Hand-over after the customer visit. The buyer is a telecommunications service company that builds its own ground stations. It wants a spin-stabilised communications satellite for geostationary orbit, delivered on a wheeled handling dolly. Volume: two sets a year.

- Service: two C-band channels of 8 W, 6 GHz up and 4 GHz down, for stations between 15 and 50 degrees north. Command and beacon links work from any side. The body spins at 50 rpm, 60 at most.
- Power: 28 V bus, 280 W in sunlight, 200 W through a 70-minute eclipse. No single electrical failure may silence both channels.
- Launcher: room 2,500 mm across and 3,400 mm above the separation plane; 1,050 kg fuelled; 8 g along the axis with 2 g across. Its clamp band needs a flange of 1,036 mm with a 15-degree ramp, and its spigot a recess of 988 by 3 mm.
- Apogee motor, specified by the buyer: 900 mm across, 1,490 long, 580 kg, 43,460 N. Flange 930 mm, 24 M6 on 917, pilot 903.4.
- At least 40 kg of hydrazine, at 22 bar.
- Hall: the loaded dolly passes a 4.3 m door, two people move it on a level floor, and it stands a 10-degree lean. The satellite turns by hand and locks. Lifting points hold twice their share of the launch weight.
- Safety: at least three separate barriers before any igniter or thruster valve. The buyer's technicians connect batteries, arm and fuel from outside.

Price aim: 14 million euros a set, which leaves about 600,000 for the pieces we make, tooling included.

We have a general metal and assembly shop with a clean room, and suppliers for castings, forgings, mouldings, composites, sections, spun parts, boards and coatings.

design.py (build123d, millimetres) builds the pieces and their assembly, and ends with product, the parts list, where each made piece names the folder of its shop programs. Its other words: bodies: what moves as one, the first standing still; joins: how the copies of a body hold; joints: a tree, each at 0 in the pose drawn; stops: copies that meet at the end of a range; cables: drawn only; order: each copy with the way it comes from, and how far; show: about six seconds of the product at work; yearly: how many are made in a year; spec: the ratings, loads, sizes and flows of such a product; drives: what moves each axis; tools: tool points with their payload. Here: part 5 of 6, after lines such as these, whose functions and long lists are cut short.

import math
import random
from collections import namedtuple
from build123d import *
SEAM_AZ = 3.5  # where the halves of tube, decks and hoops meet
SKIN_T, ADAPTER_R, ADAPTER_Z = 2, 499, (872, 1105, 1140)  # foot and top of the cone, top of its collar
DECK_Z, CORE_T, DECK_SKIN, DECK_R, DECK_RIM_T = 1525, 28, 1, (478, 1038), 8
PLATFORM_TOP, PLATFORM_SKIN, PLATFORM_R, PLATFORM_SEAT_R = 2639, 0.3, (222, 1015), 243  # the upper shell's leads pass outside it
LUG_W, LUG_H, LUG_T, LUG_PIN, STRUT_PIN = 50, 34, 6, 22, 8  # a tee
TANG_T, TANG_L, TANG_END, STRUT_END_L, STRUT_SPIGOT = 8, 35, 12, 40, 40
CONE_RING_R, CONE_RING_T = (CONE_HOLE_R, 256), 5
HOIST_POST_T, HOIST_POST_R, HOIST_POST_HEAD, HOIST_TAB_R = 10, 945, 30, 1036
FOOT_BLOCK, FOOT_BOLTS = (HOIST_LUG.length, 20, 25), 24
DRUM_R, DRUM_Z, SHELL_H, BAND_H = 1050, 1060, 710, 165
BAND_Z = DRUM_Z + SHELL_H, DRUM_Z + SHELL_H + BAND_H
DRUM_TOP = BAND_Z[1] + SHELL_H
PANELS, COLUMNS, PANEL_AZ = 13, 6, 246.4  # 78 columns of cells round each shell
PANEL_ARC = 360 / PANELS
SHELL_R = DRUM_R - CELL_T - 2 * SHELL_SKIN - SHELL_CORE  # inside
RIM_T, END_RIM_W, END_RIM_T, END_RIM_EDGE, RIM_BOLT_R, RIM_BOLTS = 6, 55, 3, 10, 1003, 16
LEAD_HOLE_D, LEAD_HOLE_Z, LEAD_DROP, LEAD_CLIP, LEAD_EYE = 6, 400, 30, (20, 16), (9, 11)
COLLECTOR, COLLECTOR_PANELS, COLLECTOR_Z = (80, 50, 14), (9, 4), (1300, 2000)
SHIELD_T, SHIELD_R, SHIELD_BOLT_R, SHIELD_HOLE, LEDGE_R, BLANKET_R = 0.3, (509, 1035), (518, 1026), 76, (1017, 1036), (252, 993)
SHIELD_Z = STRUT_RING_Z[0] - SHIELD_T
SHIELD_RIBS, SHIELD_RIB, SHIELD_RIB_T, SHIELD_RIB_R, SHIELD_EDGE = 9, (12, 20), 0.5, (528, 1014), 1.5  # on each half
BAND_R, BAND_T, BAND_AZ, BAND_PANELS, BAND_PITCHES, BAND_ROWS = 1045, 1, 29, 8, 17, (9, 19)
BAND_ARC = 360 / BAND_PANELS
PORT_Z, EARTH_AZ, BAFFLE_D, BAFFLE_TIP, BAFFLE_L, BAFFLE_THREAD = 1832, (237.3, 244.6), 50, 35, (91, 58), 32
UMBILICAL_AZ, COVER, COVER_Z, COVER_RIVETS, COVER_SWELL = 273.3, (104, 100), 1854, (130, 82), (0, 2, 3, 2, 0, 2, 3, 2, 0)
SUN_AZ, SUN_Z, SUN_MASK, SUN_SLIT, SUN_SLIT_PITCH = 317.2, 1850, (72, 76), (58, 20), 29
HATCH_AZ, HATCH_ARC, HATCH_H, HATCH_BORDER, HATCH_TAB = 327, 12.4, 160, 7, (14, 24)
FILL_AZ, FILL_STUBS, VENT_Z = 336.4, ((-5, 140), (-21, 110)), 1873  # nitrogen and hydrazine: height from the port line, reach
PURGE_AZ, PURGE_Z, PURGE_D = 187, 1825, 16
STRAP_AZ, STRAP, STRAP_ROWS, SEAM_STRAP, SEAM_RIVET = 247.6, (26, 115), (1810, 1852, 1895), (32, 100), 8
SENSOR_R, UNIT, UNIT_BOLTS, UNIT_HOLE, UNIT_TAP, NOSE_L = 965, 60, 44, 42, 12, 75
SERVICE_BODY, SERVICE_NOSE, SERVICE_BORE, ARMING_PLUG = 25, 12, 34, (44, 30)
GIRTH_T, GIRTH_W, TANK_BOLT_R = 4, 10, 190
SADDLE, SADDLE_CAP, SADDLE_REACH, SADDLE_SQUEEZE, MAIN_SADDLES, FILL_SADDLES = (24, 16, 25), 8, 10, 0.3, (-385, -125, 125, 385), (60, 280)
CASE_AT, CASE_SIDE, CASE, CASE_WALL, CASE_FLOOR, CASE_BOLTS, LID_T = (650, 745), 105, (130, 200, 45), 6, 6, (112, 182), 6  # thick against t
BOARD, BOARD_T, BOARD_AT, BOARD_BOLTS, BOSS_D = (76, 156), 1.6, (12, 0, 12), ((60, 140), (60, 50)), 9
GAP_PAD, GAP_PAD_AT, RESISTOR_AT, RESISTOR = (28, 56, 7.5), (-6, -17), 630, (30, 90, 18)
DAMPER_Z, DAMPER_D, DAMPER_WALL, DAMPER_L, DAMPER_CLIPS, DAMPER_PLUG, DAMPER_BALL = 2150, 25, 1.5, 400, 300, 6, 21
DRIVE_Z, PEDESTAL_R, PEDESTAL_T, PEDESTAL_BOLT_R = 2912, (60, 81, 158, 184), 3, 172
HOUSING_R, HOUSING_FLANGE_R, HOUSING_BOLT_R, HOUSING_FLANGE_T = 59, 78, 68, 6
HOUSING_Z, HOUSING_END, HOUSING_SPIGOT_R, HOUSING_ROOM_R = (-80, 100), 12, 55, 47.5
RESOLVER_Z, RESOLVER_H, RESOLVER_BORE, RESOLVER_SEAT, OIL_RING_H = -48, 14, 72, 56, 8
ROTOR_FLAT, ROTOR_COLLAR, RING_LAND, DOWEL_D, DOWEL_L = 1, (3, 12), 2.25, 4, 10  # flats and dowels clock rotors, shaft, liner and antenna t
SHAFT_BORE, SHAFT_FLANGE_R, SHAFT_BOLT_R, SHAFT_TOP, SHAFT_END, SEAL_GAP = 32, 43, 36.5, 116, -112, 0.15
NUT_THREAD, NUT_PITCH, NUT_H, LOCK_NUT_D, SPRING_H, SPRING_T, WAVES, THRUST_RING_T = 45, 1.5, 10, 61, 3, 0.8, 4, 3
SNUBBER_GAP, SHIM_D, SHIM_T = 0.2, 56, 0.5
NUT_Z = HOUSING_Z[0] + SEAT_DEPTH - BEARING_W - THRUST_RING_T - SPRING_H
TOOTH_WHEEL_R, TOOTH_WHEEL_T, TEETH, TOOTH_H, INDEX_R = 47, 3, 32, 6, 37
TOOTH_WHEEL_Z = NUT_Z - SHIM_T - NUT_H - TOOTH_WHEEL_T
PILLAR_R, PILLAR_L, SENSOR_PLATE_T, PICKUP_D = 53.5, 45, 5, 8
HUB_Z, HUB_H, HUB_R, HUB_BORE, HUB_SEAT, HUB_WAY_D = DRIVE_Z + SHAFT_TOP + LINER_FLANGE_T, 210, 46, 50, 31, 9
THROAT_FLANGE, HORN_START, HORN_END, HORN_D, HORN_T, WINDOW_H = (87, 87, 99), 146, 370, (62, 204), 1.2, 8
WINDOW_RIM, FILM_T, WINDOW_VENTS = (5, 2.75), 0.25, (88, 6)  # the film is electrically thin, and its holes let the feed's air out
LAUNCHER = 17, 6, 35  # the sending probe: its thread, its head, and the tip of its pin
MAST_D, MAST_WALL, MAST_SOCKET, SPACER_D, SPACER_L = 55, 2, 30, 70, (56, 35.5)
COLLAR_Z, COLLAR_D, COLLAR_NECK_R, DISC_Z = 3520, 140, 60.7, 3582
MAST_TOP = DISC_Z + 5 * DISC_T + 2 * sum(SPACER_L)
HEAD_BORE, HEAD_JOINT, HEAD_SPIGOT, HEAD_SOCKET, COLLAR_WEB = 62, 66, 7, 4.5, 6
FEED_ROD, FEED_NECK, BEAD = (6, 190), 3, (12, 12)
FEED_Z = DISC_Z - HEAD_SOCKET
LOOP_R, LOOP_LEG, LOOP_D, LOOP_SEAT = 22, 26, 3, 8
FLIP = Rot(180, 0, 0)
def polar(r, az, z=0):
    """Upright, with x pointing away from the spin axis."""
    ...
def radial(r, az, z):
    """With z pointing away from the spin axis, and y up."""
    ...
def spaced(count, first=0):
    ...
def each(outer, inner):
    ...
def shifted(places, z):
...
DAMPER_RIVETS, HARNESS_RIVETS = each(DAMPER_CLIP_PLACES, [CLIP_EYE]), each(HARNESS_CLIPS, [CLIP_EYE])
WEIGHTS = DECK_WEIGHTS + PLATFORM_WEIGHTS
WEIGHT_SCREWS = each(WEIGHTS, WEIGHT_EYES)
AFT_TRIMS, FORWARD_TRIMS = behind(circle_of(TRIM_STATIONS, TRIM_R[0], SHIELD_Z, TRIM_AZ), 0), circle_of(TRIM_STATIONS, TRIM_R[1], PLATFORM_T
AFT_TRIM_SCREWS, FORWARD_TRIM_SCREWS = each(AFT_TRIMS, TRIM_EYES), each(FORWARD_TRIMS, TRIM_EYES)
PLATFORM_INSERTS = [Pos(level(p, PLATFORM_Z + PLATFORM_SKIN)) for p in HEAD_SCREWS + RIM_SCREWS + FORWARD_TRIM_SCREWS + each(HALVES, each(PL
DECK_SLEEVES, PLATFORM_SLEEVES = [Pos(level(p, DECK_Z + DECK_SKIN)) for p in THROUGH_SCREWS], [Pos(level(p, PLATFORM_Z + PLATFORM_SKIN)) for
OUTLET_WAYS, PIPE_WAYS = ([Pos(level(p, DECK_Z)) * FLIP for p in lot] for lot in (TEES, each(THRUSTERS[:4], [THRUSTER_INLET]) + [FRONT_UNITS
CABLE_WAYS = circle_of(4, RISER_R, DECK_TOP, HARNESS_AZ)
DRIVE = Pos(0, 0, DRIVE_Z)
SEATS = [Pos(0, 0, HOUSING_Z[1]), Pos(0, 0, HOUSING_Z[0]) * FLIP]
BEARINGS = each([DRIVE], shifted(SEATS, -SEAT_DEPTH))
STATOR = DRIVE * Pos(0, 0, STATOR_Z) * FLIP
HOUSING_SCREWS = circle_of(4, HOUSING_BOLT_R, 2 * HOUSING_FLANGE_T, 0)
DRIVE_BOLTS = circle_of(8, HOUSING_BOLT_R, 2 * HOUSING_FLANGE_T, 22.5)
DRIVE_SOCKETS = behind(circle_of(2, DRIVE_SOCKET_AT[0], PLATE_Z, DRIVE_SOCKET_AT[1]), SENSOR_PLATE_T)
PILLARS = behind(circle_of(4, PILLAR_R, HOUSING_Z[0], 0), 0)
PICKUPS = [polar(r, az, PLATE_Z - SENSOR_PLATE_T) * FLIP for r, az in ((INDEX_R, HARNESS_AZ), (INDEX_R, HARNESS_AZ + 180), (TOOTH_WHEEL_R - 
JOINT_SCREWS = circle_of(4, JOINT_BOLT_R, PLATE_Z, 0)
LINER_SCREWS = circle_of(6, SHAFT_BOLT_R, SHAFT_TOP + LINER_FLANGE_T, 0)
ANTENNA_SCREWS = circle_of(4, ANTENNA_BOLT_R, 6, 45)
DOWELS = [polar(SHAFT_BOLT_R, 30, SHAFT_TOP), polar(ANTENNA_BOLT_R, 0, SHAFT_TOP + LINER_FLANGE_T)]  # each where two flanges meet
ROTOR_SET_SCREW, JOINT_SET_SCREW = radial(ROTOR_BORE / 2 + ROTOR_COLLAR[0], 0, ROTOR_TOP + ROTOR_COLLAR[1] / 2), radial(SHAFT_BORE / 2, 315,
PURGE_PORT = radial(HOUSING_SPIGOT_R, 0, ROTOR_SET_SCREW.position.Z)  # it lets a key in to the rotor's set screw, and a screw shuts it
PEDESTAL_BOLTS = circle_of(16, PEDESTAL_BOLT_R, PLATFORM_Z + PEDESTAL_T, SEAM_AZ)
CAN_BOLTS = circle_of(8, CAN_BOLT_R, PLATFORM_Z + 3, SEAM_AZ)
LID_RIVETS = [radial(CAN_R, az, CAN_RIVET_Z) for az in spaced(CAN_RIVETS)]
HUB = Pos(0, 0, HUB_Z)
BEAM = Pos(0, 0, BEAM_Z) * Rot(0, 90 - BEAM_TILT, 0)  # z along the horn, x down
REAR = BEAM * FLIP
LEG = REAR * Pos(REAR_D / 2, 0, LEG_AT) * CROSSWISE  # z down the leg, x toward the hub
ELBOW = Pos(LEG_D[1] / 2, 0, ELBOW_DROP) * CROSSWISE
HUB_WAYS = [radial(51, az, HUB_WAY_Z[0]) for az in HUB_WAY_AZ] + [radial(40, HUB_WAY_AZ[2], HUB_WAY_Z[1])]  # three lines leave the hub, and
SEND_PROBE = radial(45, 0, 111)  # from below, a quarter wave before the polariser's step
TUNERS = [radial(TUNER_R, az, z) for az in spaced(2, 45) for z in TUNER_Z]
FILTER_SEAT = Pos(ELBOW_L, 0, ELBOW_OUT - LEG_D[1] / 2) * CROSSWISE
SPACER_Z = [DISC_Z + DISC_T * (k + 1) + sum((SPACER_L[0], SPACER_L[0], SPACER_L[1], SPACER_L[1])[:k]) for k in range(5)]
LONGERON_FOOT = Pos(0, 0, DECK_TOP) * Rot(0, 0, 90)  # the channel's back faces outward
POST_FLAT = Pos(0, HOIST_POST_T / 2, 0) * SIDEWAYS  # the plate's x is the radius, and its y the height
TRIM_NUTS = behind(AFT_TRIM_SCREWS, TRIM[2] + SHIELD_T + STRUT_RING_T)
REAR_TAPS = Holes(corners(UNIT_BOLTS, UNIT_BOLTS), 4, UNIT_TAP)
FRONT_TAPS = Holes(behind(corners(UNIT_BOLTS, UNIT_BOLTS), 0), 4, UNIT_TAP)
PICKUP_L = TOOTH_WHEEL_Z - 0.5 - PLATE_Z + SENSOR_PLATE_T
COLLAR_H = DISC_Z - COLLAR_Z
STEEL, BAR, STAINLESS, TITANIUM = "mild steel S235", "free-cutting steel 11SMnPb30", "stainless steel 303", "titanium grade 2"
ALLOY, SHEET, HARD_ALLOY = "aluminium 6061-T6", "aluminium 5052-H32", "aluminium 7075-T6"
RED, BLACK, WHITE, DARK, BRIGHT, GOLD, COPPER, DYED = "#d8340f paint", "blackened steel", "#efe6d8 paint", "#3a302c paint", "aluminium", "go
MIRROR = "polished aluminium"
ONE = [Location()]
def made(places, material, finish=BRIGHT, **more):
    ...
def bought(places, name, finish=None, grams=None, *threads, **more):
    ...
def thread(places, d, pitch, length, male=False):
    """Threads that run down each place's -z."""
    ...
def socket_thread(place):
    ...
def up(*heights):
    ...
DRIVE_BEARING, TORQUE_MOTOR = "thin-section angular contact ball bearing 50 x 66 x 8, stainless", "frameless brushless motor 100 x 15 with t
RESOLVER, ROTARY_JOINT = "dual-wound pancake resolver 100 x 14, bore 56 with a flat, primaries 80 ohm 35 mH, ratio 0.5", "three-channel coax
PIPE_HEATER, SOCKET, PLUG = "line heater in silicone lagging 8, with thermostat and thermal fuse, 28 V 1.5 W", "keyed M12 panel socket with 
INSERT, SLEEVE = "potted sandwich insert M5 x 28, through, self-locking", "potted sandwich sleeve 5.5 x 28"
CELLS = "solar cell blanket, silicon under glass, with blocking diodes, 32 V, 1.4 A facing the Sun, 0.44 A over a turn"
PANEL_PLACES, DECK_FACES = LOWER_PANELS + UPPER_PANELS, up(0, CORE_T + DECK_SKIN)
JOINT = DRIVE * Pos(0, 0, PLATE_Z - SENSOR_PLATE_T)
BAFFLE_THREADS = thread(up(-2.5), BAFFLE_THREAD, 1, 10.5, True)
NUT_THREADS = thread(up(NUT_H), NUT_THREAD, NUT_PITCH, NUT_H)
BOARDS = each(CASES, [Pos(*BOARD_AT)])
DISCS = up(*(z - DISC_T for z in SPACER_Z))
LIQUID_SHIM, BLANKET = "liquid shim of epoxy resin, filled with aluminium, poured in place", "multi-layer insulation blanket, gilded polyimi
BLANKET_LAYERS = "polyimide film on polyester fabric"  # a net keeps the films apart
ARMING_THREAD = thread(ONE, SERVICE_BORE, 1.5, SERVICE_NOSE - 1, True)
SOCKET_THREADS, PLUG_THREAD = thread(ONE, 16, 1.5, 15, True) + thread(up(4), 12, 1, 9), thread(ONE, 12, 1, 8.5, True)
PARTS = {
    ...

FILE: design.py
    "Deck sleeve": bought(DECK_SLEEVES, SLEEVE, BRIGHT, 9, material="aluminium"),
    "Deck bush": bought(CABLE_WAYS, "sleeve grommet 26 for hole 30", "#8a5a1c plastic", 8, material="polyimide"),
    "Outlet bush": bought(OUTLET_WAYS, "sleeve grommet 40 for hole 44", "#8a5a1c plastic", 10, material="polyimide"),
    "Riser bush": bought(PIPE_WAYS, "sleeve grommet 8 for hole 16", "#b5532a rubber", 5, material="silicone"),
    "Deck screw": bought(DECK_RING_SCREWS, "ISO4762 M5x12"),
    "Strut lug": made(TUBE_LUGS + DECK_LUGS, ALLOY),
    "Hoist lug": made(HOIST_LUGS, ALLOY),
    "Lug rivet": bought(LUG_RIVETS, "RIVET 5x13.5", "steel", material="titanium"),
    "Lug screw": bought(LUG_SCREWS, "ISO4762 M5x16"),
    "Through screw": bought(THROUGH_SCREWS, "ISO4762 M5x50"),
    "Strut": made(shifted(STRUTS, STRUT_END_L), ALLOY),
    "Strut end": made(STRUT_ENDS, HARD_ALLOY),
    "Strut bolt": bought(STRUT_BOLTS, "ISO4762 M8x25"),
    "Strut nut": bought(behind(STRUT_BOLTS, TANG_T + LUG_T), "ISO7040 M8"),
    "Hoist post": made(each(HOIST_POSTS, [POST_FLAT]), ALLOY),
    "Foot block": made(each(HOIST_POSTS, FOOT_BLOCK_SEATS), ALLOY),
    "Hoist block": made(each(HOIST_POSTS, HOIST_BLOCK_SEATS), ALLOY),
    "Post bolt": bought(POST_BOLTS, "ISO4762 M8x60"),
    "Post nut": bought(behind(POST_BOLTS, HOIST_POST_T + 2 * FOOT_BLOCK[1]), "ISO7040 M8"),
    "Post rivet": bought(POST_RIVETS, "RIVET 5x22", "steel", material="titanium"),
    "Longeron": made(each(LONGERON_PLACES, [LONGERON_FOOT]), ALLOY),
    "Cleat": made(CLEATS + POST_CLEATS, ALLOY),
    "Cleat rivet": bought(CLEAT_RIVETS, "RIVET 5x8", "steel", material="titanium"),
    "Cleat screw": bought(FOOT_SCREWS + HEAD_SCREWS, "ISO4762 M5x16"),
    "Lower band ring": made(HALVES, ALLOY),
    "Upper band ring": made(HALVES, ALLOY),
    "Band ring rivet": bought(LOWER_RING_RIVETS + UPPER_RING_RIVETS, "RIVET 5x9", "steel", material="titanium"),
    "Platform skin": made(each(HALVES, up(0, CORE_T + PLATFORM_SKIN)), SHEET),
    "Platform core": bought(HALVES, "aluminium honeycomb core 28 thick, 50 kg/m3, cut to shape", BRIGHT, 2150),
    "Platform insert": bought(PLATFORM_INSERTS, INSERT, BRIGHT, 9, thread(up(CORE_T), 5, 0.8, CORE_T), material="aluminium"),
    "Platform sleeve": bought(PLATFORM_SLEEVES, SLEEVE, BRIGHT, 9, material="aluminium"),
    "Platform screw": bought(over_straps(PLATFORM_SCREWS), "ISO4762 M5x35"),
    "Forward blanket": bought(HALVES, BLANKET, GOLD, 420, material=BLANKET_LAYERS),

    "Inner skin": made(PANEL_PLACES, SHEET, "black paint"),
    "Shell core": bought(PANEL_PLACES, "flexible aluminium honeycomb core 9 thick, 50 kg/m3, cut to shape", BRIGHT, 145),
    "Seam bar": made(SEAM_BARS, "aluminium 6063-T6"),
    "Outer skin": made(PANEL_PLACES, SHEET, WHITE),
    "Lower cell blanket": bought(LOWER_PANELS, CELLS, "#21141f plastic", 480, material="glass"),
    "Upper cell blanket": bought(UPPER_BLANKETS, CELLS, "#21141f plastic", 480, material="glass"),
    "Lead bush": bought(each(PANEL_PLACES, [radial(SHELL_R, PANEL_ARC / 2, LEAD_HOLE_Z)]), "insulating grommet 3 for hole 6", "#8a5a1c plastic", 0.5, material="polyimide"),
    "Lead clip": bought(LEAD_CLIPS, "bonded cable clip 11", "#8a5a1c plastic", 1, material="polyimide"),
    "Collector": bought(COLLECTORS, "junction box for 13 solar strings, with keyed M12 socket, 32 V 6 A", "black", 70, socket_thread(COLLECTOR_SOCKET), material="aluminium"),
    "Shell plug": bought(shifted(SHELL_SOCKETS, 4), PLUG, "steel", 30, PLUG_THREAD),
    "Aft rim": made(HALVES, ALLOY, WHITE),
    "End rim": made(each(up(DRUM_TOP - RIM_T), HALVES), ALLOY, WHITE),
    "Waist rim": made(each([polar(0, 2 * SEAM_AZ + 180, BAND_Z[0]) * FLIP, Pos(0, 0, BAND_Z[1])], HALVES), ALLOY, WHITE),
    "Rim screw": bought(over_straps(RIM_SCREWS), "ISO7380 M5x16"),
    "Earth strap": bought(EARTH_STRAPS, "flat earthing braid 10 x 0.5, silvered copper, with two eyes for M5", "steel", 25, material="copper"),
    "Shell bush": made(BUSHES, ALLOY, "black"),
    "Bush screw": bought(shifted(BUSHES, 2), "ISO7380 M5x20", BLACK),
    "Aft shield A": made(ONE, TITANIUM, "steel"),
    "Aft shield B": made(ONE, TITANIUM, "steel"),
    "Shield rib": made(each(HALVES, [polar(SHIELD_RIB_R[0], az, SHIELD_Z + SHIELD_T) * Rot(0, 0, -90) for az in SHIELD_AZ[::2]]), TITANIUM, "steel"),
    "Shield screw": bought(INNER_SHIELD_SCREWS + OUTER_SHIELD_SCREWS, "ISO7380 M3x5"),

    "Spin-up panel": made(ONE, SHEET, MIRROR),
    "Plain band panel": made([Location(), Rot(0, 0, 6 * BAND_ARC)], SHEET, MIRROR),
    "Spin-down panel": made(ONE, SHEET, MIRROR),
    "Purge panel": made(ONE, SHEET, MIRROR),
    "Earth sensor panel": made(ONE, SHEET, MIRROR),
    "Umbilical panel": made(ONE, SHEET, MIRROR),
    "Hatch panel": made(ONE, SHEET, MIRROR),
    "Band screw": bought(BAND_SCREWS, "ISO7380 M3x5"),
    "Hatch cover": made(ONE, SHEET),
    "Hatch frame": made(ONE, SHEET, WHITE),
    "Hatch screw": bought(HATCH_SCREWS, "ISO7380 M3x8"),
    "Umbilical seat": made(ONE, SHEET),
    "Band strap": made(ONE, SHEET, MIRROR),
    "Seam strap": made(ONE, SHEET),
    "Band rivet": bought(BAND_RIVETS, "RIVET 3x2", BRIGHT, material="aluminium"),
    "Umbilical cover": bought(ONE, BLANKET, GOLD, 5, material=BLANKET_LAYERS),
    "Sun mask": made(ONE, SHEET, "black"),
    "Purge cap": made([radial(BAND_R + BAND_T, PURGE_AZ, PURGE_Z)], ALLOY, "black"),
    "Hoist fitting": made(HOISTS, HARD_ALLOY, GOLD),
    "Hoist screw": bought(HOIST_SCREWS, "ISO4762 M5x30"),
    "Long baffle": made(each(EARTH_SENSORS[:1], [BAFFLE_SEAT]), ALLOY, COPPER, threads=BAFFLE_THREADS),
    "Short baffle": made(each(EARTH_SENSORS[1:], [BAFFLE_SEAT]), ALLOY, "black", threads=BAFFLE_THREADS),

    "Rim bracket": made(BRACKETS, SHEET),
    "Thruster hanger": made(HANGERS, SHEET),
    "Bracket base": made(BASES, SHEET),
    "Thruster plate": made(THRUSTERS[4:], SHEET),
    "Bracket screw": bought(BRACKET_SCREWS, "ISO4762 M5x16"),
    "Earth sensor": bought(EARTH_SENSORS, "infrared Earth sensor, 14 to 16 um, looking 5 degrees off its axis, 28 V 1 W", "black", 900, thread(REAR_TAPS.places, 4, 0.7, UNIT_TAP),
                           thread([BAFFLE_SEAT], BAFFLE_THREAD, 1, 15), socket_thread(UNIT_SOCKET), material="aluminium"),
    "Sun sensor": bought(FRONT_UNITS[:1], "two-slit Sun sensor, 28 V 0.2 W", "#2a1a14 plastic", 400, thread(FRONT_TAPS.places, 4, 0.7, UNIT_TAP), socket_thread(FLIP), material="aluminium"),
    "Service socket": bought(FRONT_UNITS[1:2], "flange socket for the umbilical, 32 V 10 A", BRIGHT, 250, thread(FRONT_TAPS.places, 4, 0.7, UNIT_TAP), socket_thread(FLIP),
                             thread([SERVICE_FACE], SERVICE_BORE, 1.5, SERVICE_NOSE), material="aluminium"),

    "Arming panel": bought(FRONT_UNITS[2:3], "flange panel with three keyed receptacles for safe and arm plugs, 32 V 10 A", BRIGHT, 520, thread(FRONT_TAPS.places, 4, 0.7, UNIT_TAP),
                           *map(socket_thread, [FLIP] + FIRING_SOCKETS), thread(ARMING_FACES, SERVICE_BORE, 1.5, SERVICE_NOSE), material="aluminium"),
    "Battery plug": bought([FRONT_UNITS[2] * ARMING_FACES[0]], "enable plug that bridges both battery switches", "black", 90, ARMING_THREAD, material="aluminium"),
    "Safe plug": bought([FRONT_UNITS[2] * ARMING_FACES[1]], "safe plug that shorts and earths both firing lines, and leaves both live rails unfed", "red", 90, ARMING_THREAD, material="aluminium"),
    "Arming plug": bought([FRONT_UNITS[2] * ARMING_FACES[2]], "arming plug that bridges both firing lines and the feeds of both live rails", "green", 90, ARMING_THREAD, material="aluminium"),
    "Fill valve": bought(FRONT_UNITS[3:], "fill and drain valve block, one valve for hydrazine and one for nitrogen, 22 bar", "steel", 600, thread(FRONT_TAPS.places, 4, 0.7, UNIT_TAP), material="titanium"),
    "Thruster": bought(THRUSTERS, "hydrazine thruster 20 N with solenoid valve, 28 V 0.5 A, and 2 W heaters with thermostat and thermal fuse", "steel", 650, thread(REAR_TAPS.places, 4, 0.7, UNIT_TAP), socket_thread(UNIT_SOCKET), material="titanium"),
    "Unit screw": bought(UNIT_SCREWS, "ISO4762 M4x12"),
    "Tank half": made(each(TANKS, [TANK_AXIS]), TITANIUM, "steel"),
    "Tank cone": made(each(TANKS, [TANK_AXIS]), TITANIUM, "steel"),
    "Girth ring": made(TANKS, TITANIUM, "steel"),
    "Tank outlet": made(each(TANKS, [OUTLET]), TITANIUM, "steel"),
    "Gas tee": bought(GAS_TEES, "weld-in tee for tube 6 x 0.8", "steel", 22, material="titanium"),
    "Tank heater": bought(TANK_HEATERS, "foil heater with thermostat and thermal fuse, 28 V 5 W", "#8a5a1c plastic", 15, material="polyimide"),
    "Tank stand": made(TANKS, SHEET),
    "Tank stand screw": bought(TANK_STAND_SCREWS, "ISO4762 M5x12"),
    "Tank screw": bought(TANK_SCREWS, "ISO4762 M6x16"),
    "Tank nut": bought(behind(TANK_SCREWS, GIRTH_T + SKIN_T), "ISO7040 M6"),
    "Pipe cross": bought(TEES, "butt-weld cross for tube 6 x 0.8", "steel", 14, material="titanium"),
    "Pressure transducer": bought(TRANSDUCERS, "weld-on pressure transducer, 25 bar, 28 V", "steel", 110, material="titanium"),
    "Latch valve": bought(VALVES, "hydrazine latch valve with filter and manifold, two coils of 28 V 1 A, and 1 W heater with thermostat and thermal fuse", "steel", 680, socket_thread(VALVE_SOCKET), material="titanium"),
    "Valve screw": bought(VALVE_SCREWS, "ISO4762 M5x16"),
    "Main pipe": made(PIPE_PLACES["main"], TITANIUM, "steel"),
    "Feed pipe": made(PIPE_PLACES["feed"], TITANIUM, "steel"),
    "Radial pipe": made(PIPE_PLACES["radial"], TITANIUM, "steel"),
    "Spin pipe": made(PIPE_PLACES["spin"], TITANIUM, "steel"),
    "Axial pipe": made(PIPE_PLACES["axial"], TITANIUM, "steel"),
    "Fill pipe": made(PIPE_PLACES["fill"], TITANIUM, "steel"),
    "Gas pipe": made(PIPE_PLACES["gas"], TITANIUM, "steel"),
    "Charge pipe": made(PIPE_PLACES["charge"], TITANIUM, "steel"),
    "Main heater": bought(PIPE_PLACES["main"], PIPE_HEATER, "#b5532a rubber", 35, material="silicone"),
    "Feed heater": bought(PIPE_PLACES["feed"], PIPE_HEATER, "#b5532a rubber", 11, material="silicone"),
    "Radial heater": bought(PIPE_PLACES["radial"], PIPE_HEATER, "#b5532a rubber", 13, material="silicone"),
    "Spin heater": bought(PIPE_PLACES["spin"], PIPE_HEATER, "#b5532a rubber", 14, material="silicone"),
    "Axial heater": bought(PIPE_PLACES["axial"], PIPE_HEATER, "#b5532a rubber", 17, material="silicone"),
    "Fill heater": bought(PIPE_PLACES["fill"], PIPE_HEATER, "#b5532a rubber", 28, material="silicone"),
    "Gas heater": bought(PIPE_PLACES["gas"], PIPE_HEATER, "#b5532a rubber", 26, material="silicone"),
    "Charge heater": bought(PIPE_PLACES["charge"], PIPE_HEATER, "#b5532a rubber", 31, material="silicone"),
    "Saddle": bought(SADDLES, "insulating pipe saddle 8, 25 high", "#8a5a1c plastic", 12, material="polyimide"),
    "Saddle cap": bought(SADDLES, "cap for pipe saddle 8", "#8a5a1c plastic", 4, material="polyimide"),
    "Saddle screw": bought(shifted(SADDLES, SADDLE[2] + SADDLE_CAP), "ISO4762 M5x45"),
    "Saddle nut": bought(behind(WALL_SADDLES, SKIN_T), "ISO7040 M5"),

    "Amplifier": bought(AMPLIFIERS, "travelling-wave tube amplifier, 4 GHz 8 W, with isolator, 28 V 1.2 A", "black", 5000, socket_thread(AMPLIFIER_SOCKET), material="aluminium"),
    "Receiver": bought(RECEIVERS, "receiver and converter, 6 to 4 GHz, 28 V 0.4 A", GOLD, 1800, socket_thread(RECEIVER_SOCKET), material="aluminium"),
    "Telemetry unit": bought(TELEMETRY_UNITS, "telemetry and command transponder with beacon, encoder and a decoder with discrete outputs, C band, 28 V 0.6 A", GOLD, 5000, socket_thread(TELEMETRY_SOCKET), material="aluminium"),
    "Battery": bought(BATTERIES, "nickel-cadmium battery, 20 cells, 24 V 15 Ah, with 25 A fuse and a thermostat that opens at 30 C", "steel", 13000, socket_thread(BATTERY_SOCKET)),
    "Charge resistor": bought(RESISTORS, "chassis resistor 8 ohm 50 W, tapped at 3.3 ohm, on a base plate", "black", 75, material="aluminium"),
    "Ear screw": bought(EAR_SCREWS, "ISO4762 M5x16"),
    "Case": made(CASES, ALLOY, "black"),
    "Command board": made(BOARDS[:2], "FR4", "green"),
    "Power board": made(BOARDS[2:4], "FR4", "green"),
    "Despin board": made(BOARDS[4:], "FR4", "green"),
    "Gap pad": bought(each(BOARDS[2:4], [Pos(*GAP_PAD_AT, CASE_FLOOR - BOARD_AT[2])]), "self-adhesive ultra-soft thermal gap pad 28 x 56 x 7.5", "grey rubber", 25, material="silicone"),
    "Board screw": bought(BOARD_SCREWS, "ISO4762 M3x8"),
    "Case lid": made(shifted(CASES, CASE[2]), ALLOY, "black"),
    "Socket": bought(SOCKET_PLACES, SOCKET, "steel", 20, SOCKET_THREADS),
    "Case screw": bought(CASE_SCREWS, "ISO4762 M5x65"),
    "Plug": bought(PLUGS, PLUG, "steel", 30, PLUG_THREAD),
    "Damper tube": made(shifted(DAMPERS, -DAMPER_L / 2), ALLOY),
    "Damper cap": made(each(DAMPERS, [Pos(0, 0, DAMPER_L / 2), Pos(0, 0, -DAMPER_L / 2) * FLIP]), ALLOY),
    "Damper clip": bought(DAMPER_CLIP_PLACES, "cushioned P-clip 25", "steel", 14),
    "Damper ball": bought(shifted(DAMPERS, DAMPER_PLUG + (DAMPER_BALL - DAMPER_L) / 2), "BALL 21", rattles=True),  # nutation drives it along the tube, against the air
    "Damper rivet": bought(DAMPER_RIVETS, "RIVET 5x3.6", BRIGHT, material="aluminium"),
    "Balance plate": made(WEIGHTS, "stainless steel 304", "steel"),
    "Balance screw": bought(WEIGHT_SCREWS, "ISO4762 M5x25"),
    "Trim plate": made(AFT_TRIMS + FORWARD_TRIMS, "stainless steel 304", "steel"),
    "Trim screw": bought(AFT_TRIM_SCREWS + FORWARD_TRIM_SCREWS, "ISO7380 M5x12"),
    "Trim nut": bought(TRIM_NUTS, "CLINCH M5"),

    "Pedestal": made(ONE, SHEET),
    "Pedestal bolt": bought(PEDESTAL_BOLTS, "ISO4762 M5x16"),
    "Pedestal nut": bought(behind(PEDESTAL_BOLTS, PEDESTAL_T + CONE_RING_T + SKIN_T), "CLINCH M5"),
    "Lower housing": made([DRIVE], ALLOY),
    "Upper housing": made([DRIVE], ALLOY),
    "Housing screw": bought(each([DRIVE], HOUSING_SCREWS), "ISO4762 M5x12"),
    "Drive bolt": bought(each([DRIVE], DRIVE_BOLTS), "ISO4762 M5x20"),
    "Drive nut": bought(behind(each([DRIVE], DRIVE_BOLTS), 2 * HOUSING_FLANGE_T + PEDESTAL_T), "CLINCH M5"),
    "Bearing sleeve": made(each([DRIVE], SEATS), STAINLESS, "steel"),
    "Oil ring": bought(each([DRIVE], shifted(SEATS, -HOUSING_END - OIL_RING_H)), "porous nylon oil reservoir ring 94 x 76 x 8", "#d9cfb0 plastic", 20, material="nylon"),
    "Bearing outer ring": bought(BEARINGS, DRIVE_BEARING, "steel", 29),
    "Bearing balls": bought(BEARINGS, DRIVE_BEARING, "steel", 8),
    "Bearing inner ring": bought(BEARINGS, DRIVE_BEARING, "steel", 25),
    "Motor stack": bought([STATOR], TORQUE_MOTOR, "steel", 355),
    "Motor windings": bought([STATOR], TORQUE_MOTOR, COPPER, 150),
    "Motor rotor": bought([STATOR], TORQUE_MOTOR, "steel", 177),
    "Rotor hub": made([DRIVE], TITANIUM, "steel"),
    "Rotor set screw": bought([DRIVE * ROTOR_SET_SCREW * Pos(0, 0, -2)], "ISO4026 M4x8"),
    "Purge screw": bought([DRIVE * PURGE_PORT], "ISO7380 M6x8"),
    "Resolver stator": bought([DRIVE * Pos(0, 0, RESOLVER_Z)], RESOLVER, "steel", 330),
    "Resolver rotor": bought([DRIVE * Pos(0, 0, RESOLVER_Z)], RESOLVER, "steel", 150),
    "Drive shaft": made([DRIVE], TITANIUM, "steel", threads=thread(up(NUT_Z - 2.5), NUT_THREAD, NUT_PITCH, NUT_Z - 2.5 - SHAFT_END, True)),
    "Thrust ring": made([DRIVE * Pos(0, 0, NUT_Z + SPRING_H)], STAINLESS, "steel"),
    "Wave spring": bought([DRIVE * Pos(0, 0, NUT_Z)], "wave spring washer 50.6 x 55.6 x 0.8, 220 N at 3 high, free height 4.2", "steel", 3, material="spring steel", flexible=True),
    "Preload shim": bought([DRIVE * Pos(0, 0, NUT_Z - SHIM_T)], "shim ring DIN 988 45 x 56 x 0.5, stainless", "steel", 3, material="stainless steel"),
    "Shaft nut": made([DRIVE * Pos(0, 0, TOOTH_WHEEL_Z + TOOTH_WHEEL_T)], STAINLESS, "steel", threads=NUT_THREADS),
    "Lock nut": made([DRIVE * Pos(0, 0, TOOTH_WHEEL_Z - NUT_H)], STAINLESS, "steel", threads=NUT_THREADS),
    "Toothed wheel": made([DRIVE * Pos(0, 0, TOOTH_WHEEL_Z)], "stainless steel 430", "steel"),
    "Liner": made([DRIVE], ALLOY),
    "Liner screw": bought(each([DRIVE], LINER_SCREWS), "ISO4762 M4x16"),
    "Dowel": bought(shifted(each([DRIVE], DOWELS), -DOWEL_L / 2), "ISO2338 4x10"),
    "Pillar": bought(each([DRIVE], PILLARS), "hexagon spacer M4 x 45, male and female", "steel", 13, thread(ONE, 4, 0.7, 8, True), thread(up(PILLAR_L), 4, 0.7, 10)),
    "Sensor plate": made([JOINT], ALLOY),
    "Plate screw": bought(each([DRIVE], shifted(PILLARS, PILLAR_L + SENSOR_PLATE_T) + JOINT_SCREWS), "ISO4762 M4x12"),
    "Pickup": bought(each([DRIVE], PICKUPS), "active magnetic pickup M8 x 1, 28 V, logic output", "steel", 15, thread(ONE, PICKUP_D, 1, PICKUP_L, True)),
    "Drive socket": bought(each([DRIVE], DRIVE_SOCKETS), SOCKET, "steel", 20, SOCKET_THREADS),
    "Drive plug": bought(shifted(each([DRIVE], DRIVE_SOCKETS), 4), PLUG, "steel", 30, PLUG_THREAD),
    "Joint stator": bought([JOINT], ROTARY_JOINT, GOLD, 380, thread([Pos(level(p, 0)) for p in JOINT_SCREWS], 4, 0.7, 10), material="aluminium"),
    "Joint rotor": bought([JOINT], ROTARY_JOINT, GOLD, 220, material="aluminium"),
    "Joint set screw": bought([DRIVE * JOINT_SET_SCREW * Pos(0, 0, 0.45)], "ISO4026 M3x4"),

    "Can foot": made(ONE, ALLOY, GOLD),
    "Can skin": made(ONE, SHEET, GOLD),
    "Can lid": made(ONE, SHEET, GOLD),
    "Can bolt": bought(CAN_BOLTS, "ISO4762 M4x8"),
    "Lid rivet": bought(LID_RIVETS, "RIVET 3x1.7", GOLD, material="aluminium"),
    "Hub": made([HUB], ALLOY, GOLD),
    "Hub bush": bought(each([HUB], HUB_WAYS), "sleeve grommet 5.5 for hole 9", GOLD, 0.5, material="polyimide"),
    "Hub socket": bought([HUB], "blind-mate coaxial socket, three channels, with leads", GOLD, 90, material="aluminium"),
    "Antenna screw": bought(each([HUB], ANTENNA_SCREWS), "ISO4762 M5x16"),
    "Throat": made([BEAM], ALLOY, GOLD),
    "Horn": made([BEAM], SHEET, GOLD),
    "Window rim": made([BEAM * Pos(0, 0, HORN_END)], "phenolic laminate", "#3b2608 plastic"),
    "Horn window": bought([BEAM * Pos(0, 0, HORN_END + WINDOW_RIM[1])], "polyimide film 0.25, cut to shape", "#3b2608 plastic", 12, material="polyimide"),
    "Polariser": made([REAR], ALLOY, GOLD),
    "Tuning screw": bought(each([REAR], TUNERS), "ISO4026 M4x16", GOLD),
    "Send probe": bought([REAR * SEND_PROBE], "coaxial waveguide probe M8 x 1, 4 GHz, with lead", GOLD, 9, thread(ONE, 8, 1, LAUNCHER[0], True), material="brass"),
    "Rear arm": made([REAR], ALLOY, GOLD),
    "Feed leg": made([LEG], ALLOY, GOLD),
    "Probe rod": made([LEG], ALLOY, GOLD),
    "Elbow": bought([LEG * ELBOW], "right-angle coaxial probe adapter, M12 x 1", "chrome", 70, thread(ONE, 12, 1, 10, True), thread([FILTER_SEAT], 10, 1, 8), material="brass"),
    "Receive filter": bought([LEG * ELBOW * FILTER_SEAT], "tubular coaxial band-pass filter, 6 GHz", GOLD, 40, thread(ONE, 10, 1, 7, True), material="brass"),
    "Mast tube": made([HUB * Pos(0, 0, HUB_H - MAST_SOCKET)], ALLOY, GOLD),
    "Mast collar": made(up(COLLAR_Z), ALLOY, GOLD, threads=thread(up(COLLAR_H - HEAD_SOCKET), 12, 1, COLLAR_WEB)),
    "Feed-through": bought(up(FEED_Z), "coaxial bulkhead feed-through M12 x 1, with M3 stud and lead", GOLD, 15, thread(ONE, 12, 1, COLLAR_WEB + 4, True), thread(up(FEED_NECK + 6), 3, 0.5, 6, True), material="brass"),
    "Feed rod": made(up(FEED_Z + FEED_NECK), "brass C360", GOLD, threads=thread(up(7.5), 3, 0.5, 7.5)),
    "Feed bead": made(up(FEED_Z + FEED_NECK + FEED_ROD[1]), "PTFE", "white plastic"),
    "Lower disc": made(DISCS[:2], SHEET, DYED),
    "White disc": made(DISCS[2:3], "PTFE", "white plastic"),
    "Clear disc": bought(DISCS[3:4], "fused silica ring 135 x 66.3 x 3", "clear", 72, material="glass"),
    "Top disc": made(DISCS[4:], SHEET, DYED),
    "Beacon ring": made(up(SPACER_Z[0]), ALLOY, GOLD),
    "Long spacer": made(up(SPACER_Z[1]), ALLOY, GOLD),
    "Short spacer": made(up(SPACER_Z[2]), ALLOY, GOLD),
    "Command ring": made(up(SPACER_Z[3]), ALLOY, GOLD),
    "Mast cap": made(up(MAST_TOP), ALLOY, GOLD),
    "Tip loop": made(up(MAST_TOP + 4 - LOOP_SEAT), "brass C260", GOLD),
    "Hub wrap": bought([HUB], BLANKET, GOLD, 25, material=BLANKET_LAYERS),
    "Horn wrap": bought([BEAM], BLANKET, GOLD, 45, material=BLANKET_LAYERS),
    "Arm wrap": bought([REAR], BLANKET, GOLD, 28, material=BLANKET_LAYERS),
    "Leg wrap": bought([LEG], BLANKET, GOLD, 8, material=BLANKET_LAYERS),
    "Mast wrap": bought(ONE, BLANKET, GOLD, 45, material=BLANKET_LAYERS),
    "Spacer wrap": bought(up(SPACER_Z[1]), BLANKET, GOLD, 5, material=BLANKET_LAYERS),
}


def folder_of(name):
    return name.lower().replace(" ", "_").replace("-", "_")


def placed(name, piece):
    return [place * piece for place in PARTS[name].places]


# ======== Order of assembly

ABOVE, BELOW = Vector(0, 0, 1), Vector(0, 0, -1)


def count(name):
    return len(PARTS[name].places)


def copies(name, which=None):
    """The names of a piece's copies; which counts from 0."""
    return [f"{name}-{k + 1}" for k in (range(count(name)) if which is None else [which] if isinstance(which, int) else which)]


def place_of(copy):
    name, number = copy.rsplit("-", 1)
    return PARTS[name].places[int(number) - 1]


def share(name, k, parts):
    """The k-th of so many equal lots of a piece's copies."""
    return copies(name, range(k * count(name) // parts, (k + 1) * count(name) // parts))


def axis_of(place, local=(0, 0, 1)):
    return (place * Pos(*local)).position - place.position


def outward(az):
    return spot(1, az, 0)


def put(what, way=None, travel=30):
    return [{"put": what} if way is None else {"put": what, "from": [round(v, 6) for v in way], "travel": travel}]


def fit(what, travel=30, local=(0, 0, 1)):
    """Each copy comes along an axis of its own; those that come the same way share a step."""
    lots = {}
    for copy in copies(what) if isinstance(what, str) else what:
        lots.setdefault(tuple(round(v, 5) + 0 for v in axis_of(place_of(copy), local)), []).append(copy)
    return [step for way, lot in lots.items() for step in put(lot, way, travel)]


def fit_each(what, travel):
    return [step for copy in copies(what) for step in fit([copy], travel)]


def put_round(what, *moves):
    """Along a path, which is listed from the seat outward."""
    return [{"put": what, "path": [[round(v, 4) for v in move] for move in moves]}]


def fit_aside(what, travel, aside, local=None):
    """Copies that have something over them come in from the side first: from outside, or along an axis of their own."""
    places = {copy: place_of(copy) for copy in (copies(what) if isinstance(what, str) else what)}
    side = lambda place: axis_of(place, local) if local else outward(azimuth(place))
    return [step for copy, place in places.items() for step in put_round([copy], axis_of(place) * travel, side(place) * aside)]


def singly(what, way, travel=30):
    return [step for copy in what for step in put([copy], way, travel)]


def laid(what, how):
    """What is poured, wound, tied or opened where it lies."""
    return [{"put": [copy], "in_place": how} for copy in (copies(what) if isinstance(what, str) else what)]


def built(name, steps, way=None, travel=30):
    """Put together aside, and then put on as one."""
    return [{"group": name, "steps": steps}] + put(["@" + name], way, travel)


def over(numbers, steps):
    return [step for k in numbers for step in steps(k)]


def copies_in(steps):
    return [copy for step in steps for copy in (copies_in(step["steps"]) if "group" in step else step["put"]) if copy[0] != "@"]


def bisector(half):
    return outward(SEAM_AZ + 90 + 180 * half)


FRAME_BARS, GUSSET_COPIES = copies("Frame front") + copies("Frame side"), copies("Rear gusset") + copies("Front gusset")
BACK = (0, 0, -1)


def clamp_steps(k):
    return built(f"clamp {k + 1}", put(copies("Clamp post", k)) + put(copies("Clamp arm", k), ABOVE) + put(copies("Clamp screw", k), BELOW, 130)
                 + put(copies("Clamp handwheel", k), ABOVE) + fit(copies("Clamp pin", k)), ABOVE, 80)


DOLLY_STEPS = (
    put(FRAME_BARS) + put(copies("Frame corner"), ABOVE, 80) + put(GUSSET_COPIES, ABOVE) + put(copies("Front castor plate") + copies("Rear castor plate"), BELOW)
    + put(copies("Jack sleeve"), ABOVE, 170) + put(copies("Clamp socket") + copies("Keeper"), ABOVE) + fit("Tow lug", 20, (0, -1, 0)) + fit("Tow bush", 45, BACK)
    + over(range(2), lambda k: put(copies("Swivel plate", k) + copies("Swivel fork", k), BELOW)) + put(copies("Fixed castor"), BELOW) + fit("Castor screw", 16)
    + over(range(4), lambda k: put(copies("Wheel centre", k) + copies("Wheel tread", k), BELOW, 120)) + fit("Axle", 95) + fit("Axle nut", 25)
    + put(copies("Jack screw"), ABOVE, 290) + put(copies("Jack foot"), BELOW) + fit_aside("Foot pin", 35, 200, (0, 1, 0)) + put(copies("Jack handwheel"), ABOVE, 35) + fit("Jack pin", 30)
    + put(copies("Tow bar"), axis_of(TOW_BOLT[0])) + fit("Tow bolt", 70) + fit("Tow nut", 12)
    + put(copies("Turntable outer ring") + copies("Turntable inner ring"), ABOVE, 60) + fit("Turntable screw"))
STAND_STEPS = built("stand", put(copies("Base ring")) + put(copies("Post"), ABOVE) + put(copies("Top ring"), ABOVE), ABOVE) + fit("Stand screw", 40)
CLAMP_STEPS = over(range(4), clamp_steps) + fit_aside("Stem washer", 21, -200) + fit_aside("Stem nut", 19, -200)

# The tube is welded first. A jig holds each hoop true to it while the shim cures; then the rivet holes are reamed together.
TUBE_STEPS = (
    built("adapter", put(copies("Separation ring")) + fit("Separation switch") + put(copies("Adapter cone"), ABOVE, 60) + laid("Foot shim", "poured")
          + fit("Doubler", 10, (1, 0, 0)) + fit("Adapter rivet", 10) + fit("Stringer", 20))
    + built("tube", put(copies("Tube half", 0)) + put(copies("Tube half", 1), bisector(1)) + put(copies("Motor ring"), ABOVE, 540) + laid("Ring shim", "poured"), ABOVE, 40)
    + laid("Collar shim", "poured") + over(range(2), lambda half: put(copies("Tube ring", half) + copies("Strut ring", half), bisector(half)))
    + fit("Motor ring rivet", 10) + fit("Deck ring rivet", 10) + fit("Collar rivet", 10) + fit("Tube rib", 10)
    + fit(copies("Strut lug", range(len(TUBE_LUGS))), 10) + fit("Lug rivet", 16) + fit("Harness clip", 10) + fit("Harness rivet", 10) + fit("Wall socket", 12) + fit("Wall nut", 12)
    + built("support cone", put(copies("Support cone")) + fit("Pedestal nut", 5), ABOVE, 50) + laid("Skirt shim", "poured") + fit("Cone rivet", 10) + fit("Grommet", 10))


def inserts_of(name, half):
    return [copy for copy in copies(name) if half_of(azimuth(place_of(copy))) == half]


def sandwich(half, main):
    """Skins, core and inserts of half a deck, and the rim of the main one."""
    if main:
        side = "AB"[half]
        return copies(f"Deck skin {side}"), copies(f"Deck core {side}"), inserts_of("Deck insert", half) + inserts_of("Deck sleeve", half), copies(f"Deck rim {side}")
    return share("Platform skin", half, 2), copies("Platform core", half), inserts_of("Platform insert", half) + inserts_of("Platform sleeve", half), []


def sandwich_steps(half, main):
    skins, core, inserts, rim = sandwich(half, main)
    steps = put(skins[:1]) + put(core, ABOVE) + singly(rim, ABOVE) + put(inserts, ABOVE) + put(skins[1:], ABOVE)
    return built(f"{'deck' if main else 'platform'} half {half + 1}", steps, bisector(half), 60)


def tank_steps(k):
    """Every seam of a tank, down to its cross, is welded on the bench."""
    steps = (put(copies("Tank cone", k)) + singly(copies("Tank outlet", k) + copies("Pipe cross", k), BELOW) + fit(copies("Tank half", k)) + put(copies("Girth ring", k), ABOVE, 180)
             + fit(copies("Gas tee", k)) + fit(copies("Tank heater", k)))
    return built(f"tank {k + 1}", steps, ABOVE, 290)


def pipe_steps(kind):
    """The pipes are welded in bare, with an orbital head."""
    moves = lambda k: dict(gas=[outward(LONGERON_AZ[k]) * 12, ABOVE * 80], charge=[outward(LONGERON_AZ[3]) * 12, ABOVE * 80], axial=[axis_of(WALL_SADDLES[k % 2]) * 12, BELOW * 400])
    return [step for k, pipe in enumerate(copies(f"{kind.capitalize()} pipe")) for step in put_round([pipe], *moves(k).get(kind, [BELOW * 310]))]


ON_BRACKETS = copies("Earth sensor") + copies("Sun sensor") + copies("Service socket") + copies("Arming panel") + copies("Fill valve") + copies("Thruster")
HOLDERS = copies("Rim bracket") + copies("Thruster hanger")


def bracket_steps(k):
    unit, screws = ON_BRACKETS[k:k + 1], share("Unit screw", k, len(HOLDERS))
    behind_web = unit[0].startswith(("Earth", "Thruster"))
    way, end = (BELOW, copies("Thruster plate", k - len(BRACKETS))) if k >= len(BRACKETS) else (ABOVE, [])
    steps = put(copies("Bracket base", k)) + singly(HOLDERS[k:k + 1] + end, way) + fit(unit, 150 if behind_web else 60, BACK if behind_web else (0, 0, 1)) + fit(screws, 14)
    return built(f"bracket {k + 1}", steps, way, 60)


BOARD_COPIES = copies("Command board") + copies("Power board") + copies("Despin board")


def case_steps(k):
    lid = built(f"lid {k + 1}", put(copies("Case lid", k)) + fit(share("Socket", k, len(CASES))), ABOVE)
    pad = put(copies("Gap pad", k - 2), ABOVE, 45) if BOARD_COPIES[k].startswith("Power") else []
    return built(f"case {k + 1}", put(copies("Case", k)) + pad + put(BOARD_COPIES[k:k + 1], ABOVE, 40) + fit(share("Board screw", k, len(CASES)), 40) + lid, ABOVE)


def damper_steps(k):
    caps, clips = share("Damper cap", k, 2), share("Damper clip", k, 2)
    ends = [step for clip, cap in zip(clips, caps) for step in put([clip], axis_of(place_of(cap)), 70)]
    return built(f"damper {k + 1}", put(copies("Damper tube", k)) + ends + fit(caps[1:]) + put(copies("Damper ball", k), ABOVE, DAMPER_L) + fit(caps[:1]), axis_of(place_of(clips[0])))


def strut_steps(k):
    name, steps = f"strut {k + 1}", put(copies("Strut", k)) + fit(share("Strut end", k, len(STRUTS)), 45, BACK)
    return [{"group": name, "steps": steps}] + put_round(["@" + name], axis_of(STRUTS[k], (0, -20, 0)), outward(STRUT_AZ[k]) * 600)


def longeron_steps(k):
    steps = put(copies("Longeron", k)) + fit(share("Cleat", k, 6), 10, (1, 0, 0)) + fit(share("Cleat rivet", k, 4), 10)
    return built(f"longeron {k + 1}", steps, ABOVE)


def post_steps(k):
    steps = (put(copies("Hoist post", k)) + fit(share("Foot block", k, 4) + share("Hoist block", k, 4), 10, (0, 1, 0)) + fit(share("Post bolt", k, 4), 60) + fit(share("Post nut", k, 4), 12)
             + fit(share("Cleat", 8 + k, 12), 10, (1, 0, 0)) + fit(copies("Post rivet", k), 25))
    return built(f"hoist post {k + 1}", steps, ABOVE)


OVER_PLATES = copies("Bracket screw")[4 * len(BRACKETS) + 1::2]  # the hangers' outer screws
PIPE_NAMES = [f"{kind.capitalize()} pipe" for kind in PIPES]
DECK_STEPS = (
    over(range(2), lambda half: sandwich_steps(half, True)) + fit_aside("Deck screw", 15, 600) + fit("Deck bush", 35) + fit("Outlet bush", 35) + fit("Riser bush", 35)
    + put(share("Strut lug", 2, 3), BELOW) + fit("Lug screw", 18) + fit("Tank stand") + fit("Tank stand screw", 14) + over(range(4), tank_steps) + fit("Tank screw", 18) + fit_aside("Tank nut", 12, 200, (1, 0, 0))
    + over(range(4), post_steps) + put(copies("Hoist lug"), BELOW) + fit("Through screw", 52)
    + put(copies("Amplifier") + copies("Receiver") + copies("Telemetry unit") + copies("Battery") + copies("Charge resistor"), ABOVE) + fit("Ear screw", 18) + over(range(len(CASES)), case_steps) + fit("Case screw", 66)
    + fit(share("Balance plate", 0, 2)) + fit(share("Balance screw", 0, 2), 27)
    + over(range(len(HOLDERS)), bracket_steps) + fit([screw for screw in copies("Bracket screw") if screw not in OVER_PLATES], 18) + fit_aside(OVER_PLATES, 18, 300)
    + put(copies("Latch valve"), BELOW) + fit("Valve screw", 18) + fit("Pressure transducer") + fit("Saddle", 10) + over(PIPES, pipe_steps)
    + over(PIPE_NAMES, lambda name: laid(name.replace("pipe", "heater"), "wound"))
    + fit_each("Saddle cap", 10) + fit("Saddle screw", 46) + fit(copies("Saddle nut")[:2], 12) + fit(copies("Saddle nut")[2:], 150)
    + over(range(len(STRUTS)), strut_steps) + fit_each("Strut bolt", 26) + fit("Strut nut", 12) + fit("Plug", 12)
    + over(range(4), longeron_steps) + fit_aside(share("Cleat screw", 0, 4), 18, 60) + over(range(2), damper_steps) + fit("Damper rivet", 10)
    + over(range(2), lambda half: put(copies("Lower band ring", half) + copies("Upper band ring", half), bisector(half), 60)) + fit("Band ring rivet", 10))


def bearing(k):
    return copies("Bearing outer ring", k) + copies("Bearing balls", k) + copies("Bearing inner ring", k)

DRIVE_STEPS = built("despin drive", (
    put(copies("Upper housing")) + put(copies("Bearing sleeve", 0), ABOVE) + put(copies("Oil ring", 0), BELOW, 100)
    + put(copies("Motor stack") + copies("Motor windings"), BELOW, 60) + put(bearing(0), ABOVE) + put(copies("Drive shaft"), ABOVE, 230)
    + built("rotor", put(copies("Rotor hub")) + put(copies("Motor rotor"), BELOW, 95) + put(copies("Resolver rotor"), BELOW), BELOW, 210) + fit("Rotor set screw") + fit("Purge screw", 10)
    + built("lower housing", put(copies("Lower housing")) + put(copies("Bearing sleeve", 1), BELOW) + put(copies("Oil ring", 1), ABOVE, 80) + put(copies("Resolver stator"), ABOVE, 60), BELOW, 120)
    + fit("Housing screw", 14) + put(bearing(1), BELOW, 45) + singly(["Thrust ring-1", "Wave spring-1", "Preload shim-1", "Shaft nut-1", "Toothed wheel-1", "Lock nut-1"], BELOW, 35)
    + fit(copies("Dowel", 0), 10) + put(copies("Liner"), ABOVE, 245) + fit("Liner screw", 18) + fit(copies("Dowel", 1), 10) + fit("Pillar", 10)
    + built("sensor plate", put(copies("Sensor plate")) + put(copies("Joint stator") + copies("Joint rotor"), BELOW, 300) + fit(share("Plate screw", 1, 2), 14) + fit("Pickup", 32) + fit("Drive socket"), BELOW, 290)
    + fit(share("Plate screw", 0, 2), 14) + fit("Joint set screw", 8)), ABOVE, 215)
MAST_STACK = ["Lower disc-1", "Beacon ring-1", "Lower disc-2", "Long spacer-1", "White disc-1", "Short spacer-1", "Clear disc-1", "Command ring-1", "Top disc-1"]
ANTENNA_STEPS = built("antenna", (
    put(copies("Hub")) + fit("Throat") + fit("Horn") + fit("Polariser") + fit("Rear arm") + fit("Feed leg") + fit("Probe rod", 170)
    + fit("Mast tube", 35) + fit("Mast collar") + fit("Window rim") + fit("Horn window") + fit("Tuning screw") + fit("Send probe", 40)
    + built("elbow", put(copies("Elbow")) + fit("Receive filter", 10), axis_of(LEG * ELBOW), 20) + fit("Feed-through", 12) + fit("Feed rod", 10)
    + singly(MAST_STACK + copies("Feed bead"), ABOVE, 200) + fit("Mast cap") + fit("Tip loop") + put(copies("Hub socket"), BELOW, 90) + fit("Hub bush", 10)), ABOVE, 45) + fit_aside("Antenna screw", 18, 150)
WRAPPED = {"Hub wrap": "Hub", "Horn wrap": "Throat", "Arm wrap": "Polariser", "Leg wrap": "Feed leg", "Mast wrap": "Mast collar", "Spacer wrap": "Long spacer"}
ANTENNA_STEPS += over(WRAPPED, lambda wrap: laid(wrap, "wound"))
STRAP_SCREWS = copies("Platform screw")[::len(PLATFORM_SCREWS) // 2]
TOP_STEPS = (
    put(copies("Cone ring"), ABOVE) + built("pedestal", put(copies("Pedestal")) + fit("Drive nut", 5), ABOVE) + fit("Pedestal bolt", 18) + DRIVE_STEPS + fit_aside("Drive bolt", 22, 100) + fit("Drive plug", 12)
    + built("can", put(copies("Can foot")) + put(copies("Can skin"), ABOVE) + put(copies("Can lid"), ABOVE) + fit("Lid rivet", 10), ABOVE, 470) + fit("Can bolt", 12)
    + over(range(2), lambda half: sandwich_steps(half, False)) + fit([screw for screw in copies("Platform screw") if screw not in STRAP_SCREWS], 36) + fit_aside(copies("Cleat screw")[len(FOOT_SCREWS):], 18, 60)
    + fit_aside(share("Balance plate", 1, 2), 30, 200) + fit_aside(share("Balance screw", 1, 2), 30, 200) + singly(copies("Forward blanket"), ABOVE) + ANTENNA_STEPS)


SHELL_RIMS, CELL_BLANKETS = copies("Aft rim") + copies("End rim"), ("Lower cell blanket", "Upper cell blanket")


def shell_steps(upper):
    """A shell is laid up on its mandrel from the inside out, and cured as one before it gets its cells."""
    rims, waist, way = SHELL_RIMS[2 * upper:], share("Waist rim", upper, 2), BELOW if upper else ABOVE
    layer = lambda panels: [step for copy, az in zip(panels, spaced(PANELS, PANEL_AZ + PANEL_ARC / 2)) for step in put([copy], outward(az), 12)]
    steps = (put(rims[:1]) + put(rims[1:2], bisector(1)) + ([] if upper else fit("Trim nut", 5)) + put(share("Inner skin", upper, 2), way, 45)
             + fit(share("Seam bar", upper, 2), 12, (1, 0, 0)) + layer(share("Shell core", upper, 2))
             + built(f"waist rim {upper + 1}", put(waist[:1]) + put(waist[1:], bisector(1)), way) + layer(share("Outer skin", upper, 2)) + layer(copies(CELL_BLANKETS[upper]))
             + fit(share("Lead bush", upper, 2), 12, BACK) + fit(share("Lead clip", upper, 2), 10) + fit(copies("Collector", upper), 10))
    inward = axis_of(SHELL_SOCKETS[upper])
    way_in = [inward * 30] + ([BELOW * (COLLECTOR_Z[1] - sum(BAND_Z) / 2), -inward * 200] if upper else [BELOW * 400])  # through the open band, or from below
    return built("upper shell" if upper else "lower shell", steps, -way, SHELL_H + 20) + put_round(copies("Shell plug", upper), *way_in)


SHIELDS = copies("Aft shield A") + copies("Aft shield B")


def shield_steps(half):
    name = f"shield {half + 1}"
    return [{"group": name, "steps": put(SHIELDS[half:half + 1]) + put(share("Shield rib", half, 2), ABOVE)}] + put_round(["@" + name], BELOW * 162, bisector(half) * 1100)


BAND_COPIES = ["Spin-up panel-1", "Plain band panel-1", "Spin-down panel-1", "Purge panel-1", "Earth sensor panel-1", "Umbilical panel-1", "Hatch panel-1", "Plain band panel-2"]
BAND_WAYS = [outward(az) for az in spaced(BAND_PANELS, BAND_AZ + BAND_ARC / 2)]
SKIN_STEPS = (
    shell_steps(0) + fit("Shell bush", 15) + fit("Bush screw", 22) + over(range(2), shield_steps)
    + fit_aside(copies("Shield screw")[:len(INNER_SHIELD_SCREWS)], 8, 60) + fit(copies("Shield screw")[len(INNER_SHIELD_SCREWS):], 8)
    + shell_steps(1) + fit("Earth strap") + fit(STRAP_SCREWS, 36) + fit("Rim screw", 18) + fit("Trim plate", 10) + fit("Trim screw", 14)
    + over(range(4), lambda k: put(BAND_COPIES[k:k + 1], BAND_WAYS[k]))
    + built("earth sensor panel", put(BAND_COPIES[4:5]) + put(copies("Seam strap"), -outward(SEAM_STRAP_AZ)) + put(copies("Band strap"), outward(STRAP_AZ)) + fit(copies("Band rivet", range(4, 10)), 10), BAND_WAYS[4])
    + built("umbilical panel", put(BAND_COPIES[5:6]) + put(copies("Umbilical seat"), -outward(UMBILICAL_AZ)) + fit(copies("Band rivet", range(4)), 10), BAND_WAYS[5])
    + built("hatch panel", put(BAND_COPIES[6:7]) + put(copies("Sun mask"), outward(SUN_AZ)) + fit(copies("Band rivet", range(10, 14)), 10), outward(FILL_AZ), 70)
    + put(BAND_COPIES[7:], BAND_WAYS[7]) + fit("Band screw", 8) + put(copies("Umbilical cover"), outward(UMBILICAL_AZ))
    + fit("Purge cap") + fit("Long baffle") + fit("Short baffle") + fit("Hoist fitting") + fit("Hoist screw", 32))
# The safe plug is in before the motor comes near, and stays in through every lift. The arming plug takes its place on the launcher, which then holds the separation switches open.
MOTOR_STEPS = (fit("Safe plug", 90) + built("motor", put(copies("Apogee motor")) + laid(["Case blanket-1", "Dome blanket-1"], "tied"), BELOW, 1550)
               + fit("Motor screw", 22) + fit("Motor plug", 12) + put(copies("Nozzle shield"), BELOW, 40) + fit("Nozzle shield screw", 8))
HATCH_STEPS = fit("Battery plug", 90) + fit("Arming plug", 90) + singly(copies("Hatch cover") + copies("Hatch frame"), outward(HATCH_AZ)) + fit("Hatch screw", 10)
SATELLITE_STEPS = (built("satellite", TUBE_STEPS + DECK_STEPS + TOP_STEPS + SKIN_STEPS + MOTOR_STEPS, ABOVE, 50)
                   + fit("Flange clip", 30, (-1, 0, 0)) + fit("Clip screw", 18) + HATCH_STEPS)


# ======== Joins

def join(first, second, how):
    """Each of the first to its fellow among the second."""
    first, second = (copies(side) if isinstance(side, str) else side for side in (first, second))
    return [[copy, second[k * len(second) // len(first)], how] for k, copy in enumerate(first)]


def sandwich_joins(half, main):
    skins, core, inserts, rim = sandwich(half, main)
    return join(skins, core, "glue") + join(inserts, core, "glue") + (join(skins, rim, "glue") if rim else [])


def panel_joins(k):
    """Each skin is bonded to its core, to the bars at its sides and to the rims at its ends."""
    upper = k // PANELS
    halves = sorted({half_of(PANEL_AZ + (k + end) * PANEL_ARC) + 2 * upper for end in (0.05, 0.95)})
    under = copies("Shell core", k) + copies("Seam bar", (k, upper * PANELS + (k + 1) % PANELS)) + [rims[half] for rims in (SHELL_RIMS, copies("Waist rim")) for half in halves]
    return over(("Inner skin", "Outer skin"), lambda skin: join(under, copies(skin, k), "glue"))


def on_panel(what, layer):
    """Each copy is bonded to the solar panel that it lies at."""
    panel = lambda place: int((azimuth(place) - PANEL_AZ) % 360 // PANEL_ARC) + PANELS * (place.position.Z > BAND_Z[1])
    return [[copy, copies(layer, panel(place_of(copy)))[0], "glue"] for copy in copies(what)]


NEXT_BAR = FRAME_BARS[1:] + FRAME_BARS[:1]
CROSSES, THRUSTER_COPIES = copies("Pipe cross"), copies("Thruster")
# Every nut locks itself, but for the clinch nuts; there, and in plain tapped holes, the screws take locking compound.
JOINS = (
    join("Frame corner", FRAME_BARS, "weld") + join("Frame corner", NEXT_BAR, "weld") + join(GUSSET_COPIES, copies("Frame corner", (1, 2, 3, 0)), "weld")
    + join(GUSSET_COPIES, copies("Frame side", (0, 2, 2, 0)), "weld") + join(GUSSET_COPIES, copies("Frame side", 1) + copies("Frame front"), "weld")
    + join("Front castor plate", "Frame front", "weld") + join("Rear castor plate", copies("Frame side", 1), "weld")
    + join(copies("Front castor plate") + copies("Rear castor plate"), copies("Frame side", (0, 2, 0, 2)), "weld")
    + join("Jack sleeve", GUSSET_COPIES, "weld") + join("Clamp socket", GUSSET_COPIES, "weld") + join("Keeper", GUSSET_COPIES, "weld") + join("Tow lug", "Frame front", "weld")
    + join("Tow bush", "Frame front", "weld") + join("Lead bush", "Shell core", "glue") + join("Hub bush", "Hub", "glue") + join("Hub socket", "Hub", "glue")
    + [[bush, f"Deck core {'AB'[half_of(azimuth(place_of(bush)))]}-1", "glue"] for bush in over(("Deck bush", "Outlet bush", "Riser bush"), copies)]
    + join("Pedestal nut", "Support cone", "press") + join("Drive nut", "Pedestal", "press") + join("Dowel", ["Drive shaft-1", "Liner-1"], "press")
    + on_panel("Shell bush", "Outer skin") + on_panel("Lead clip", "Inner skin") + on_panel("Collector", "Inner skin") + join("Shield rib", SHIELDS, "weld")
    + join(HOLDERS, "Bracket base", "weld") + join("Thruster plate", "Thruster hanger", "weld")
    # Spring pins are drawn as they sit; free, they are 0.4 larger
    + join("Foot pin", "Jack foot", "press") + join("Jack pin", "Jack screw", "press") + join("Clamp pin", "Clamp screw", "press")
    + join("Post", "Base ring", "weld") + join("Post", "Top ring", "weld") + join("Clamp arm", "Clamp post", "weld")
    + join("Stringer", "Adapter cone", "glue") + join(copies("Tube half", 0), copies("Tube half", 1), "weld")
    + [[rib, copies("Tube half", half_of(azimuth(place_of(rib))))[0], "glue"] for rib in copies("Tube rib")]
    + join(["Separation ring-1", "Adapter cone-1"], "Foot shim", "glue") + join(["Adapter cone-1"] + copies("Tube half"), "Collar shim", "glue")
    + join(["Motor ring-1"] + copies("Tube half"), "Ring shim", "glue") + join(["Support cone-1"] + copies("Tube half"), "Skirt shim", "glue")
    + join("Strut end", "Strut", "glue") + join(over(CELL_BLANKETS, copies), "Outer skin", "glue") + join("Trim nut", "Aft rim", "press")
    + over((SHELL_RIMS, copies("Waist rim")), lambda rims: join(rims[::2], rims[1::2], "weld"))
    # No metal floats in the plasma. Skins, cores, bars, rims, inserts and shell bushes are bonded on bare faces with silver-filled epoxy, and so is each blanket's earth tab.
    # The upper shell and the forward blanket reach the support cone by the earth straps; the lower shell by its bushes, and by the aft shield, which is screwed to bare seats.
    + over(range(2), lambda half: sandwich_joins(half, True) + sandwich_joins(half, False)) + over(range(2 * PANELS), panel_joins)
    + join("Forward blanket", copies("Platform skin", (1, 3)), "glue") + join("Earth strap", "Forward blanket", "glue")
    + join(["Case blanket-1", "Dome blanket-1"], "Apogee motor", "glue") + over(WRAPPED, lambda wrap: join(wrap, WRAPPED[wrap], "glue"))
    + join("Umbilical cover", "Umbilical panel", "glue") + join("Purge cap", "Purge panel", "glue")
    + over(("Tank half", "Girth ring", "Tank outlet"), lambda name: join(name, "Tank cone", "weld")) + join("Gas tee", "Tank half", "weld") + join("Tank heater", "Tank cone", "glue")
    + join(copies("Gas pipe") + copies("Charge pipe"), "Gas tee", "weld") + join("Gas pipe", copies("Gas tee")[1:], "weld") + join("Charge pipe", "Fill valve", "weld")
    + over(PIPE_NAMES, lambda name: join(name.replace("pipe", "heater"), name, "glue")) + join("Gap pad", copies("Case")[2:4], "glue")
    + join(CROSSES, "Tank outlet", "weld") + join("Main pipe", CROSSES, "weld") + join("Main pipe", CROSSES[1:] + CROSSES[:1], "weld")
    + join("Feed pipe", CROSSES[:2], "weld") + join("Pressure transducer", CROSSES[2:3] + ["Gas tee-1"], "weld") + join("Fill pipe", CROSSES[3:], "weld") + join("Fill pipe", "Fill valve", "weld")
    + over(PIPE_NAMES[1:5], lambda name: join(name, "Latch valve", "weld")) + join(over(PIPE_NAMES[2:5], copies), THRUSTER_COPIES, "weld")
    + join("Damper cap", "Damper tube", "weld") + join("Damper clip", "Damper tube", "clamp")
